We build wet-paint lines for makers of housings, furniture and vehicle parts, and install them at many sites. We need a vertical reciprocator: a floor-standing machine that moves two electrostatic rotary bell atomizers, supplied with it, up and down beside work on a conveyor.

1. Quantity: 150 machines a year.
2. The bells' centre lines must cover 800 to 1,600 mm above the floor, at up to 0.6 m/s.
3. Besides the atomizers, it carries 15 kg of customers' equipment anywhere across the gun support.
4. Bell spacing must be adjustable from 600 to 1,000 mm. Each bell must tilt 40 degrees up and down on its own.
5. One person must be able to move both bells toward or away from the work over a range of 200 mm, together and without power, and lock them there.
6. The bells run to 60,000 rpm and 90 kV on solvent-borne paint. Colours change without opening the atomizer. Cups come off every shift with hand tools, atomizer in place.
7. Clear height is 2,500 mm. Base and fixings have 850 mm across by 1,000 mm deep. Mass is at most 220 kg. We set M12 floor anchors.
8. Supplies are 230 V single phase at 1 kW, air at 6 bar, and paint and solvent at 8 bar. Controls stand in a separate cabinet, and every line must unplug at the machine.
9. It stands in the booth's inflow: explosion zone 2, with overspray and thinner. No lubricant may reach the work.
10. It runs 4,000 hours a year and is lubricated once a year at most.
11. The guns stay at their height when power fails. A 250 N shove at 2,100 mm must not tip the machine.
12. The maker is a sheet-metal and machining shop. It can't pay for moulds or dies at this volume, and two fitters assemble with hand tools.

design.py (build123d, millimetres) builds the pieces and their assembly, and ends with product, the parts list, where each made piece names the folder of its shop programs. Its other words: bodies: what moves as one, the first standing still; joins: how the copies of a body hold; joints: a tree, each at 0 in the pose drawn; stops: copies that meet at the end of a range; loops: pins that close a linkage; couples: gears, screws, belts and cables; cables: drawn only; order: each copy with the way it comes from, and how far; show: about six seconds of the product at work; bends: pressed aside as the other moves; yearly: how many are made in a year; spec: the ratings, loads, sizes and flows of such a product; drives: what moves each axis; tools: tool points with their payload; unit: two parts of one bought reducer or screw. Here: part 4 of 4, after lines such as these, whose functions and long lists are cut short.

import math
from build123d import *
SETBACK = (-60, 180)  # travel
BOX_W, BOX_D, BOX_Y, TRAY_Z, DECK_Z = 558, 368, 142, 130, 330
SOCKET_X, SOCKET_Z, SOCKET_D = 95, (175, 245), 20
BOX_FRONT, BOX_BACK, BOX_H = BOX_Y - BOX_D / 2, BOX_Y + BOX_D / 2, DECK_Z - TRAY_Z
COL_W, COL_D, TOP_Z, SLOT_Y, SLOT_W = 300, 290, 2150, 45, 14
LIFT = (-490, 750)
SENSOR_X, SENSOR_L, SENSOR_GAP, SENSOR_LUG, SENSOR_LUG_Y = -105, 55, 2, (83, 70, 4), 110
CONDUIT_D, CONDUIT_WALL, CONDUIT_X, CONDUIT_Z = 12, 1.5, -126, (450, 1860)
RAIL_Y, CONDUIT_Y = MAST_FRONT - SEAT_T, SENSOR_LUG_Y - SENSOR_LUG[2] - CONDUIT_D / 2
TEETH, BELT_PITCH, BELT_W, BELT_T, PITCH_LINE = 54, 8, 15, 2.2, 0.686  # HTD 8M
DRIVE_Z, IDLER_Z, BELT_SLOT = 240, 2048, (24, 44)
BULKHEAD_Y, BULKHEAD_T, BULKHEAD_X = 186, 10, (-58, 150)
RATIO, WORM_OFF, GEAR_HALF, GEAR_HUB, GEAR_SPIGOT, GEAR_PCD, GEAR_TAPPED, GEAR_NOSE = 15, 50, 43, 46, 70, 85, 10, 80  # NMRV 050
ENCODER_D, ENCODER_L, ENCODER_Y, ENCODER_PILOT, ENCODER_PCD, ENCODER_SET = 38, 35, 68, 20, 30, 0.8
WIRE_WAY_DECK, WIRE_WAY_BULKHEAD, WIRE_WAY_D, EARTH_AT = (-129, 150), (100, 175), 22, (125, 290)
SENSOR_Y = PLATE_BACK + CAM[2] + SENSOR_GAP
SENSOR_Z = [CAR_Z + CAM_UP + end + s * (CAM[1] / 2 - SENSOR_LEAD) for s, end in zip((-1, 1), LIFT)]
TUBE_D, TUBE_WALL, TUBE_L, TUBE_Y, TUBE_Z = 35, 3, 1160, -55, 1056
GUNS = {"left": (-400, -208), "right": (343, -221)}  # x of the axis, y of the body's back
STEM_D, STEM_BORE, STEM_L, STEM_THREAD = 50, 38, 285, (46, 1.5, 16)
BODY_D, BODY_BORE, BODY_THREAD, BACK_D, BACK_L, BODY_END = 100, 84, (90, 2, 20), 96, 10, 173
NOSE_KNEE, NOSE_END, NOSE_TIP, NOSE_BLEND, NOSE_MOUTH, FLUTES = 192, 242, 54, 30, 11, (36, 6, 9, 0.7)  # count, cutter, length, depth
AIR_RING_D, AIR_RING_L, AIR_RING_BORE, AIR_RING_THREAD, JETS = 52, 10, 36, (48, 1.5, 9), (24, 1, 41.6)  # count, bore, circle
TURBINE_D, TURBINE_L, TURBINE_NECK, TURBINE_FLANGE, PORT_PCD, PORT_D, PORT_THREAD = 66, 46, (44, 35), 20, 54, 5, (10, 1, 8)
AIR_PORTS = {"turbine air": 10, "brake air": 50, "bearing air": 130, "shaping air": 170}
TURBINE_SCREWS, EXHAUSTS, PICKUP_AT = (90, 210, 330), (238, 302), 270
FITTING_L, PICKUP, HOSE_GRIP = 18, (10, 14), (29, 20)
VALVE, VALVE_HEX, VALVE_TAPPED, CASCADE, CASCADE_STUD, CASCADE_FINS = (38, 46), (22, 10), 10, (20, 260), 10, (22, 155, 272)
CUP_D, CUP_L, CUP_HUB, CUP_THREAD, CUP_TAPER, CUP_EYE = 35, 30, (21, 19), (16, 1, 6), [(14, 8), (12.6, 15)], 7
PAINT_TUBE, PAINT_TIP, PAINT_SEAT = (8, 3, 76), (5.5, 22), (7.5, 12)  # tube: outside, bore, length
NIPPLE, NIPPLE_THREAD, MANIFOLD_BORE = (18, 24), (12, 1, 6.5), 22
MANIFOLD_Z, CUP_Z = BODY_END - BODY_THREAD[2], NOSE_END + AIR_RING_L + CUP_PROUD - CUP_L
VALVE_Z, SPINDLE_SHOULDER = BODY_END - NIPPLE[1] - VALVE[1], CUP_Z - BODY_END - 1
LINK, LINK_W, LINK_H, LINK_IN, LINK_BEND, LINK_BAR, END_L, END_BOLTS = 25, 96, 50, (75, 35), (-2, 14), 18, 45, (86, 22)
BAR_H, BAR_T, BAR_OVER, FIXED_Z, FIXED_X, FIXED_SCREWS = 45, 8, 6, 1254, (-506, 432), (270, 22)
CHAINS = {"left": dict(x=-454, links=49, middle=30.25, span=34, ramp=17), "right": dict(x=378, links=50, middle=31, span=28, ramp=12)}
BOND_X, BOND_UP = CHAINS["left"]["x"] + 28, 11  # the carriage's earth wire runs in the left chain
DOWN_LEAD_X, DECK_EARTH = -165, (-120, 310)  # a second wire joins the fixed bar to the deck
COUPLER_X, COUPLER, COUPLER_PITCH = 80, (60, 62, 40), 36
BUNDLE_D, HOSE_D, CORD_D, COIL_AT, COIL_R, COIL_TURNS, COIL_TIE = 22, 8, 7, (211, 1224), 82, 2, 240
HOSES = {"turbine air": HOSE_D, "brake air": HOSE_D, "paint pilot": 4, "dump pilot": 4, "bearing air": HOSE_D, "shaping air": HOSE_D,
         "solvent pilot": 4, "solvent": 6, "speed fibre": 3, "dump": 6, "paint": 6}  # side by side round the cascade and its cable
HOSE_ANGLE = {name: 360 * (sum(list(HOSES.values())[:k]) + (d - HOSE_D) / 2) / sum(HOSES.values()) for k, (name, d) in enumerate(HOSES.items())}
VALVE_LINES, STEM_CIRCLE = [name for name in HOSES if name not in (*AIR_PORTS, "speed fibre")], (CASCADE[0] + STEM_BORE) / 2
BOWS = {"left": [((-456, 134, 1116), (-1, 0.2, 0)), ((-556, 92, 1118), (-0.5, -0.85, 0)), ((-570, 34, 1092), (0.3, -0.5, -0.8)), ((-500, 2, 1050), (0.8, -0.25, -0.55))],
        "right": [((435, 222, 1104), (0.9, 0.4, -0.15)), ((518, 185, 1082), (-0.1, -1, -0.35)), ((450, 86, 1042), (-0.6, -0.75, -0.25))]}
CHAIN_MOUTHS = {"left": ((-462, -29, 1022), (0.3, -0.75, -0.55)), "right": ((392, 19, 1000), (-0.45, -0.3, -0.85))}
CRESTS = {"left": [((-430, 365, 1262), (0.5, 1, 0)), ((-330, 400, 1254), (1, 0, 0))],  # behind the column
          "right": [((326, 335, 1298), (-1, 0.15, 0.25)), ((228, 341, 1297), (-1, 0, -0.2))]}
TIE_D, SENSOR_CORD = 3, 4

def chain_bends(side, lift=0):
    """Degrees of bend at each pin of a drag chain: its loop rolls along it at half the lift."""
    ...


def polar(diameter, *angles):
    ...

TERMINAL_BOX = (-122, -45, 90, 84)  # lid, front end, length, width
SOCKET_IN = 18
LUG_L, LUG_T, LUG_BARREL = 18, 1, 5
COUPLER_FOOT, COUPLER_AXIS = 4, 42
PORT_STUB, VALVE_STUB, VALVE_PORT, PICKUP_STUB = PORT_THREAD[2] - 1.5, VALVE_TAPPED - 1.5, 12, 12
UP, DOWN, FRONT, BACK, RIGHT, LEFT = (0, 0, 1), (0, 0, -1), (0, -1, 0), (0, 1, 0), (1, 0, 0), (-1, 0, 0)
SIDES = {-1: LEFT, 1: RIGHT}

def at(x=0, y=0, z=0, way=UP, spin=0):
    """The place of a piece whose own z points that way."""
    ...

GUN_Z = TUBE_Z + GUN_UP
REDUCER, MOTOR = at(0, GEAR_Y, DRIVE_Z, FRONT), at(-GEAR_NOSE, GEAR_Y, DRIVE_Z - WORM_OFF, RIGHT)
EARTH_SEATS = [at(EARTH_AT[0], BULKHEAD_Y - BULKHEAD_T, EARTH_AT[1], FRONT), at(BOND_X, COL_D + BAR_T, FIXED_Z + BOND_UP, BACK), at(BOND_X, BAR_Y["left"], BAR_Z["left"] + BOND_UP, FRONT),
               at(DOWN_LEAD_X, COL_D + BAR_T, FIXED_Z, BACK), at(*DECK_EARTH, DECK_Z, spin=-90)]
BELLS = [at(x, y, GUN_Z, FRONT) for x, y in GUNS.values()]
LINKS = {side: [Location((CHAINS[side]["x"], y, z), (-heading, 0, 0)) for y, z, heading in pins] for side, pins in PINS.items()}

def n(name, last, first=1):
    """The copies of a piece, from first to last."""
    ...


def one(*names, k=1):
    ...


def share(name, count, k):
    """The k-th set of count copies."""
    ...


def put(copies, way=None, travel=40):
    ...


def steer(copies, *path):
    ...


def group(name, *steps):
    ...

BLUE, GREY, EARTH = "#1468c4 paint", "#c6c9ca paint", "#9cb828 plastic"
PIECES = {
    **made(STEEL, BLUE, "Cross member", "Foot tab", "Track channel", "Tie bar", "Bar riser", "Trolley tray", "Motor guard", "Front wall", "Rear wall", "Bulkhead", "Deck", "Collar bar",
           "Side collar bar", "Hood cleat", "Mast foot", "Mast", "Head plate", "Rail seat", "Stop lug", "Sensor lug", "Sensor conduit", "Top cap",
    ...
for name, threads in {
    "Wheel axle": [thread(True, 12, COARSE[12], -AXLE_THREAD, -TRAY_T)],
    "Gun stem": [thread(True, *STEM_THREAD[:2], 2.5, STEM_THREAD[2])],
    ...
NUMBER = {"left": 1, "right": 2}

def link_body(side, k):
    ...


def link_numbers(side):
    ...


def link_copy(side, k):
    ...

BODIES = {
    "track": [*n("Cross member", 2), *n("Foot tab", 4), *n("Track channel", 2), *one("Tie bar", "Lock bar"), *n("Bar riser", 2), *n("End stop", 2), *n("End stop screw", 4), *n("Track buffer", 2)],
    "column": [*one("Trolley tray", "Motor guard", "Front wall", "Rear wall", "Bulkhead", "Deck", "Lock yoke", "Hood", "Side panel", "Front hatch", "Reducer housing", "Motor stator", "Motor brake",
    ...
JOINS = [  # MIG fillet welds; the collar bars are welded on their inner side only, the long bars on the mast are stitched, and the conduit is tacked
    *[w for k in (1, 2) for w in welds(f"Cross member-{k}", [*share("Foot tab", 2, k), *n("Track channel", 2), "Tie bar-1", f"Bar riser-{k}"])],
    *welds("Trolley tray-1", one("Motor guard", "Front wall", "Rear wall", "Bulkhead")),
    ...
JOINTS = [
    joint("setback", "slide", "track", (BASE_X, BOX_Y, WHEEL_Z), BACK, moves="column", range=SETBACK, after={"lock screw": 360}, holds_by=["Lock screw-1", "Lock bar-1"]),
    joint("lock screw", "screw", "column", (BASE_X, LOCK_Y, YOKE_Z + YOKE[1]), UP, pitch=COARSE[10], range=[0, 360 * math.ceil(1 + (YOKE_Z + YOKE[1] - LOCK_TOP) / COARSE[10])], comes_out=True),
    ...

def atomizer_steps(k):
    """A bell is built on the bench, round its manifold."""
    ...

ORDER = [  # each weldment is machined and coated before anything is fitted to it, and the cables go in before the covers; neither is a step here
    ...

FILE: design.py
    group("rear cover", put("Rear cover-1"),
          *[steer([*n("Hatch clinch nut", 4 + 3 * k, 2 + 3 * k), *n("Hatch clinch nut", 10 + 3 * k, 8 + 3 * k), *share("Bar clinch nut", 2, k)], [0, -20, 0], [inward, 0, 0], [0, -240, 0])
            for k, inward in ((1, 30), (2, -30))], put(n("Slot lip", 4, 3), FRONT)),
    put("@front cover", FRONT, 120), put("@rear cover", BACK, 320), *[put(share("Cover screw", 4, k), way) for k, way in enumerate((FRONT, BACK, LEFT, RIGHT), 1)],
    put("Cover screw-17", FRONT), put(n("Cover screw", 19, 18), LEFT), put(n("Cover screw", 21, 20), RIGHT),
    put("Hood-1", UP, 240), put(n("Hood screw", 4), UP), put(n("Hood screw", 6, 5), LEFT), put("Side panel-1", RIGHT), put(n("Panel screw", 4), RIGHT),
    put("Front hatch-1", FRONT), put(n("Hatch screw", 4), FRONT), put([*n("Rear hatch", 2), "Fixed chain bar-1"], BACK), put(n("Hatch screw", 16, 5) + n("Fixed bar screw", 4), BACK),
    put(n("Hose coupler", 2), BACK), put(n("Coupler screw", 4), BACK, 80),
    put("Earth lug-4", BACK, 400), put("Earth screw-4", BACK, 400), *[steer(copy, [0, 0, 20], [0, 400, 0]) for copy in one("Earth lug", "Earth screw", k=5)],
    *[step for k, way, bar in ((1, LEFT, "Left chain bar-1"), (2, RIGHT, "Right chain bar-1")) for step in (
        group(f"holder {k}", put(f"Holder ear-{k}"), put(f"Holder sleeve-{k}", UP), put(f"Holder plate-{k}", BACK, 60), put(bar, way, 60)),
        put(f"@holder {k}", way), put(share("Holder screw", 4, k), way, 360))],
    put("Gun tube-1", RIGHT, TUBE_L), put(n("Tube set screw", 4), (0, -1, 1)),
    *[step for k in (1, 2) for step in (
        group(f"cross clamp {k}", put(f"Stem cradle-{k}"), put(f"Tube saddle-{k}", DOWN), put(share("Cradle screw", 2, k), DOWN, 50)), put(f"@cross clamp {k}", UP),
        steer(f"Tube cap-{k}", [0, 0, -5], [200 * (2 * k - 3) * 1.4, 0, 0]), put(share("Tube clamp screw", 2, k), DOWN, 100),
        group(f"atomizer {k}", *atomizer_steps(k)), put(f"@atomizer {k}", UP, 60), put(f"Stem cap-{k}", UP), put(share("Stem clamp screw", 2, k), UP))],
    put("Earth lug-2", BACK, 400), put("Earth screw-2", BACK, 400), put("Earth lug-3", FRONT, 460), put("Earth screw-3", FRONT, 460),
    put(n("Fixed chain end", 2), BACK), *[{**put([link_copy(side, k) for side in CHAINS if k in link_numbers(side)]), "in_place": "opened"} for k in link_numbers("right")],
    {**put(n("Moving chain end", 2)), "in_place": "opened"}, put(n("Chain washer", 8), FRONT), put(n("Chain screw", 8), FRONT, 80), put(n("Chain nut", 4), BACK, 320),
    steer(n("Chain nut", 6, 5), [0, 20, 0], [-250, 0, 0]), steer(n("Chain nut", 8, 7), [0, 20, 0], [300, 0, 0]),
]

# Where each line of a bell ends in the gun, and its look.
LINE_ENDS = {**{name: (*polar(PORT_PCD, angle)[0], MANIFOLD_Z - FITTING_L) for name, angle in AIR_PORTS.items()},
             **{name: (*polar(STEM_CIRCLE, HOSE_ANGLE[name])[0], VALVE_Z + VALVE_PORT) for name in VALVE_LINES},
             "speed fibre": (*polar(PORT_PCD, PICKUP_AT)[0], MANIFOLD_Z - PICKUP[1]), "cascade": (0, 0, VALVE_Z - CASCADE[1])}
LOOKS = {**dict.fromkeys(HOSES, "clear"), **dict.fromkeys(AIR_PORTS, "white plastic"), "turbine air": "#d8322c plastic", "speed fibre": "black plastic", "cascade": "black rubber"}


def bundle(side):
    """Body and cross-section at each station of a hose bundle, laid without twist from the stem to the coupler."""
    (x, y), gun, last = GUNS[side], f"{side} gun", CHAINS[side]["links"]
    s = math.copysign(1, x)
    stations = [(gun, (x, y + STEM_L - 2 * HOSE_GRIP[1], GUN_Z), BACK), (gun, (x, y + STEM_L + 2, GUN_Z), BACK), *[(gun, *bow) for bow in BOWS[side]], ("carriage", *CHAIN_MOUTHS[side]),
                *[(link_body(side, k), (LINKS[side][k] * Pos(0, 0, -LINK / 2)).position, LINKS[side][k].z_axis.direction) for k in (*range(last, 1, -3), 0)],
                *[("column", *crest) for crest in CRESTS[side]], ("column", (s * (COUPLER_X + 12), COL_D + BAR_T + COUPLER_AXIS, FIXED_Z), SIDES[-s])]
    sections, across, before = [], Vector(LEFT), Vector(BACK)
    for body, point, heading in stations:
        heading = Vector(heading).normalized()
        across, before = across - (before + heading) * (across.dot(heading) / (1 + before.dot(heading))), heading
        sections.append((body, Plane(point, across, heading)))
    return sections


def on_coil(angle, turns):
    """A place on the coil of spare cable, with z along the cable; each turn lies inside and before the last."""
    (x, z), (dx, dz) = polar(2 * COIL_R + (COIL_TURNS - 2 * turns) * (CORD_D - 1), angle, angle + 90)
    return Plane((COIL_AT[0] + x, COL_D + BAR_T + 21 - 5 * turns, COIL_AT[1] + z), BACK, (dx, 0, dz)).location


def cable_tie(place, bore):
    ring = [place * Rot(0, 0, angle) * Pos((bore + TIE_D) / 2, 0, 0) for angle in range(0, 361, 60)]
    return {"d": TIE_D, "finish": "white plastic", "through": [["column", list(p.position), list(p.y_axis.direction)] for p in ring]}


def gun_lines(side):
    bell, sections, lines = BELLS[NUMBER[side] - 1], bundle(side), []
    for name, end in LINE_ENDS.items():
        d, inside, offset = HOSES.get(name, CORD_D), [end], (0, 0)
        if name in HOSES:  # past the valve, then along the cascade
            inside += [(*end[:2], VALVE_Z - 6), *[(*polar(STEM_CIRCLE, HOSE_ANGLE[name])[0], z) for z in (2 * BACK_L, VALVE_Z - CASCADE[1])]]
            offset = polar(BUNDLE_D, 180 - HOSE_ANGLE[name])[0]
        way = [[f"{side} gun", list((bell * Pos(*point)).position), BACK] for point in inside]
        for body, section in sections:
            aside = section.from_local_coords(offset) - section.origin
            if section.origin == Vector(CHAIN_MOUTHS["left"][0]):  # spread out on the chain bar, under the path of the clamp
                aside = Vector(2 * aside.X, aside.Y / 2, aside.Z / 2)
            way.append([body, list(section.origin + aside), list(section.z_dir)])
        if side == "right" and d == CORD_D:  # spare cable, coiled
            coil = [on_coil(90 + 45 * k, k / 8) for k in range(8 * COIL_TURNS + 1)]
            way[-1:-1] = [["column", list(place.position), list(place.z_axis.direction)] for place in coil[1:]]
        lines.append({"d": d, "finish": LOOKS[name], "through": way})
    return lines


def fixed_cable(d, finish, *stations):
    return {"d": d, "finish": finish, "through": [["column", list(point), way] for point, way in stations]}


def from_socket(k, dx, dz):
    """From a socket's back, through its grommet in the bulkhead."""
    x, z = WIRE_WAY_BULKHEAD[0] + dx, SOCKET_Z[k] + dz
    return [((SOCKET_X + dx, BOX_BACK - SOCKET_IN, z), FRONT), ((x, BULKHEAD_Y + 5, z), FRONT), ((x, BULKHEAD_Y - BULKHEAD_T - 5, z), FRONT)]


def sensor_cable(z, k):
    """Through the deck and up the conduit to a sensor's back: the upper cable inside it, the lower one tied behind it."""
    x, y, run = WIRE_WAY_DECK[0], WIRE_WAY_DECK[1] - 3 * k, CONDUIT_Y + (k < 0) * (CONDUIT_D + SENSOR_CORD) / 2
    over = [((CONDUIT_X, run, CONDUIT_Z[1] + 2), UP), ((CONDUIT_X + 4, run + 25, CONDUIT_Z[1] + 27), BACK), ((SENSOR_X - 7, y, z + 22), DOWN)]
    under = [((CONDUIT_X, run, z - 110), UP), ((SENSOR_X - 7, y, z - 25), UP)]
    return fixed_cable(SENSOR_CORD, "black rubber", *from_socket(1, 3 * k, 3), ((40, 95 - 3 * k, 290), LEFT), ((-100, 95 - 3 * k, 290 + 3 * k), LEFT), ((x, y - 25, 290 + 3 * k), BACK),
                       ((x, y, DECK_Z - 15), UP), ((x, y, DECK_Z + 10), UP), ((CONDUIT_X, run, CONDUIT_Z[0] - 5), UP), *(over if k > 0 else under), ((SENSOR_X, SENSOR_Y + SENSOR_L, z), FRONT))


def lug_mouth(k):
    return (EARTH_SEATS[k] * Pos(0, -LUG_L, LUG_BARREL / 2)).position


def bond_wire():
    """Earths carriage and gun tube: from the fixed bar through the left chain to its moving bar."""
    last, aside = CHAINS["left"]["links"], BOND_X - CHAINS["left"]["x"]
    inside = [[link_body("left", k), list((LINKS["left"][k] * Pos(aside, 10, -LINK / 2)).position), list(-LINKS["left"][k].z_axis.direction)] for k in (0, *range(4, last + 1, 3))]
    return {"d": 3, "finish": EARTH, "through": [["column", list(lug_mouth(1)), DOWN], *inside, ["carriage", list(lug_mouth(2)), UP]]}


def gun_flows(bell):
    """Paint from the valve's outlet to the tube's tip, and shaping air from its fitting to a jet."""
    ways = [("paint", 8, PAINT_TUBE[1], (0, 0, BODY_END - NIPPLE[1]), (0, 0, CUP_Z + CUP_TAPER[1][1])),
            ("air", 6, JETS[1], (*polar(PORT_PCD, AIR_PORTS["shaping air"])[0], MANIFOLD_Z - FITTING_L + 2), (JETS[2] / 2, 0, NOSE_END + AIR_RING_L - 1))]
    return [{"of": medium, "bar": bar, "bore": bore, "in": list((bell * Pos(*inlet)).position), "out": list((bell * Pos(*outlet)).position)} for medium, bar, bore, inlet, outlet in ways]


def stroke_to(lift):
    bends = {link_body(side, k): now - rest for side, c in CHAINS.items() for k, (now, rest) in enumerate(zip(chain_bends(side, lift), chain_bends(side)))
             if 4 < k < c["links"] and k != round(c["middle"]) - 4}
    return {"setback": 0, "lift": lift, **bends}


STROKE = [*range(100, 601, 100), *range(500, -301, -100), *range(-200, 1, 100)]
MOTOR_GLAND = (MOTOR * Pos(TERMINAL_BOX[0] + 22, 0, TERMINAL_BOX[1] + 20)).position
DEGREES_PER_MM = 360 / (TEETH * BELT_PITCH)

product = {
    "name": "Vertical reciprocator with two rotary bell atomizers",
    "yearly": 150,
    "pieces": PIECES,
    "bodies": BODIES,
    "joins": JOINS,
    "joints": JOINTS,
    "stops": [*[{"joint": "lift", "at": end, "between": ["Carriage plate-1", f"Buffer-{k}"]} for k, end in enumerate(LIFT, 1)],
              *[{"joint": "setback", "at": end, "between": [copy, f"Track buffer-{k}"]} for k, (end, copy) in enumerate(zip(SETBACK, one("Trolley tray", "Lock yoke")), 1)]],
    "bends": [[f"Slot lip-{k}", f"Carriage arm-{2 - k % 2}"] for k in (1, 2, 3, 4)],
    "loops": [{"between": [link_body(side, c["links"] - 1), "carriage"], "at": list(LINKS[side][-1].position), "axis": RIGHT} for side, c in CHAINS.items()],
    "couples": [
        {"follows": "drive pulley", "drive": "lift", "ratio": DEGREES_PER_MM, "between": ["Drive pulley-1", "Belt clamp-1"], "belt": "Toothed belt-1"},
        {"follows": "motor rotor", "drive": "drive pulley", "ratio": RATIO, "between": ["Reducer worm-1", "Reducer wheel-1"], "unit": True},
        {"follows": "idler", "drive": "drive pulley", "between": ["Idler pulley-1", "Drive pulley-1"], "belt": "Toothed belt-2"},
        *[{"follows": f"wheel {k}", "drive": "setback", "between": [f"Track wheel-{k}", f"Track channel-{(k + 1) // 2}"], "friction": True} for k in (1, 2, 3, 4)],
        {"follows": "counterweight", "drive": "lift", "ratio": -1, "between": ["Belt clamp-3", "Belt clamp-2"], "belt": "Toothed belt-1"},
    ],
    # 5.1 N m x 15 x 0.8 on a 68.75 mm radius; the inverter gives 1.5 times that. 1400 rpm / 15 x 432 mm. Brake air slows a bell, but doesn't hold it.
    # Turning 60 kg about at 3 m/s2 with 15 kg out of balance takes 400 N, or 27 N m of the reducer's 75. The two belts together are set to 500 N a run, under half the reducer's radial load.
    "drives": [{"joint": "lift", "by": ["Motor stator-1", "Motor rotor-1"], "rated": 890, "peak": 1330, "speed": 670, "brake": True},
               *[{"joint": f"{side} bell", "by": one("Turbine", "Turbine rotor", k=k), "rated": 0.03, "peak": 0.06, "speed": 360000, "brake": False} for side, k in NUMBER.items()]],
    "tools": [{"on": "Gun tube-1", "at": [0, TUBE_Y, TUBE_Z + TUBE_D / 2], "payload_kg": 15}],
    # The cabinet takes 230 V through a 10 A breaker, and fuses each rail. Its stop button and the booth's door drop the inverter, the brake relay, paint, high voltage
    # and turbine air; brake air then blows until the pick-ups read a standstill, and only then does the door unlock. Bearing air stays on.
    # 3 x 230 V, 3.5 A (5.3 peak), from the inverter: power socket, 8 x 1 mm2 cable, motor. The earth pin also goes to its own screw on the bulkhead.
    # The motor's fan cools little at low speed: the thermal protector in its winding drops the inverter's enable, by two cores of the same cable.
    # 205 V DC, 0.15 A, from the rectifier in the cabinet: brake relay, power socket, the last two cores, brake coil. Broken on the DC side, the brake bites in 30 ms.
    # 24 V, 0.2 A, from the PLC: signal socket, then the encoder (A and B to X0, X1) and the upper and lower limit sensor (X2, X3), each on its own cable.
    # 24 V, 1 A, from the high-voltage controller: hose coupler, black cable through the drag chain, cascade; one for each bell.
    # Light, from the speed controller: hose coupler, fibre, pick-up; one for each bell. It meters turbine and brake air, and shuts the paint off a slow bell.
    # Air, 6 bar, from the cabinet's valves: hose coupler, then turbine, brake, bearing and shaping air, and a pilot each for the paint, dump and solvent valve.
    # Paint and solvent, 8 bar, come in PTFE hose; the dump line takes the old colour back, and solvent rinses tube and cup.
    "cables": [
        fixed_cable(10, "#e07818 rubber", *from_socket(0, -2, -2), ((30, 90, 155), LEFT), ((-25, 90, 165), (-1, 0.2, 0.3)), (MOTOR_GLAND, LEFT)),
        fixed_cable(3, EARTH, *from_socket(0, 4, 4), ((EARTH_AT[0] - 10, 150, 205), UP), (lug_mouth(0), UP)), bond_wire(),
        fixed_cable(3, EARTH, (lug_mouth(3), DOWN), ((DOWN_LEAD_X, DECK_EARTH[1], DECK_Z + 40), DOWN), (lug_mouth(4), RIGHT)),
        fixed_cable(5, "grey rubber", *from_socket(1, 0, -4), ((WIRE_WAY_BULKHEAD[0], 110, DRIVE_Z), FRONT), ((ENCODER_D / 2, ENCODER_Y - 25, DRIVE_Z), LEFT)),
        sensor_cable(SENSOR_Z[0], -1), sensor_cable(SENSOR_Z[1], 1),
        *gun_lines("left"), *gun_lines("right"),
        *[cable_tie(Plane(point, z_dir=heading).location, BUNDLE_D + HOSE_D) for point, heading in CRESTS["right"]], cable_tie(on_coil(COIL_TIE, COIL_TURNS / 2), 2 * CORD_D),
        *[cable_tie(at(CONDUIT_X, CONDUIT_Y + SENSOR_CORD / 2, z), CONDUIT_D + SENSOR_CORD) for z in (CONDUIT_Z[0] + 20, SENSOR_Z[0] - 120)],
    ],
    "order": ORDER,
    "show": [{"move": {**stroke_to(lift), "left bell": 500 * k, "right bell": 500 * k}, "seconds": 0.3, "steady": True} for k, lift in enumerate(STROKE, 1)],
    "spec": {"size": [None, None, TOP_Z], "grams": 195000, "volts": 230, "watts": 1000, "flows": [flow for bell in BELLS for flow in gun_flows(bell)]},
}
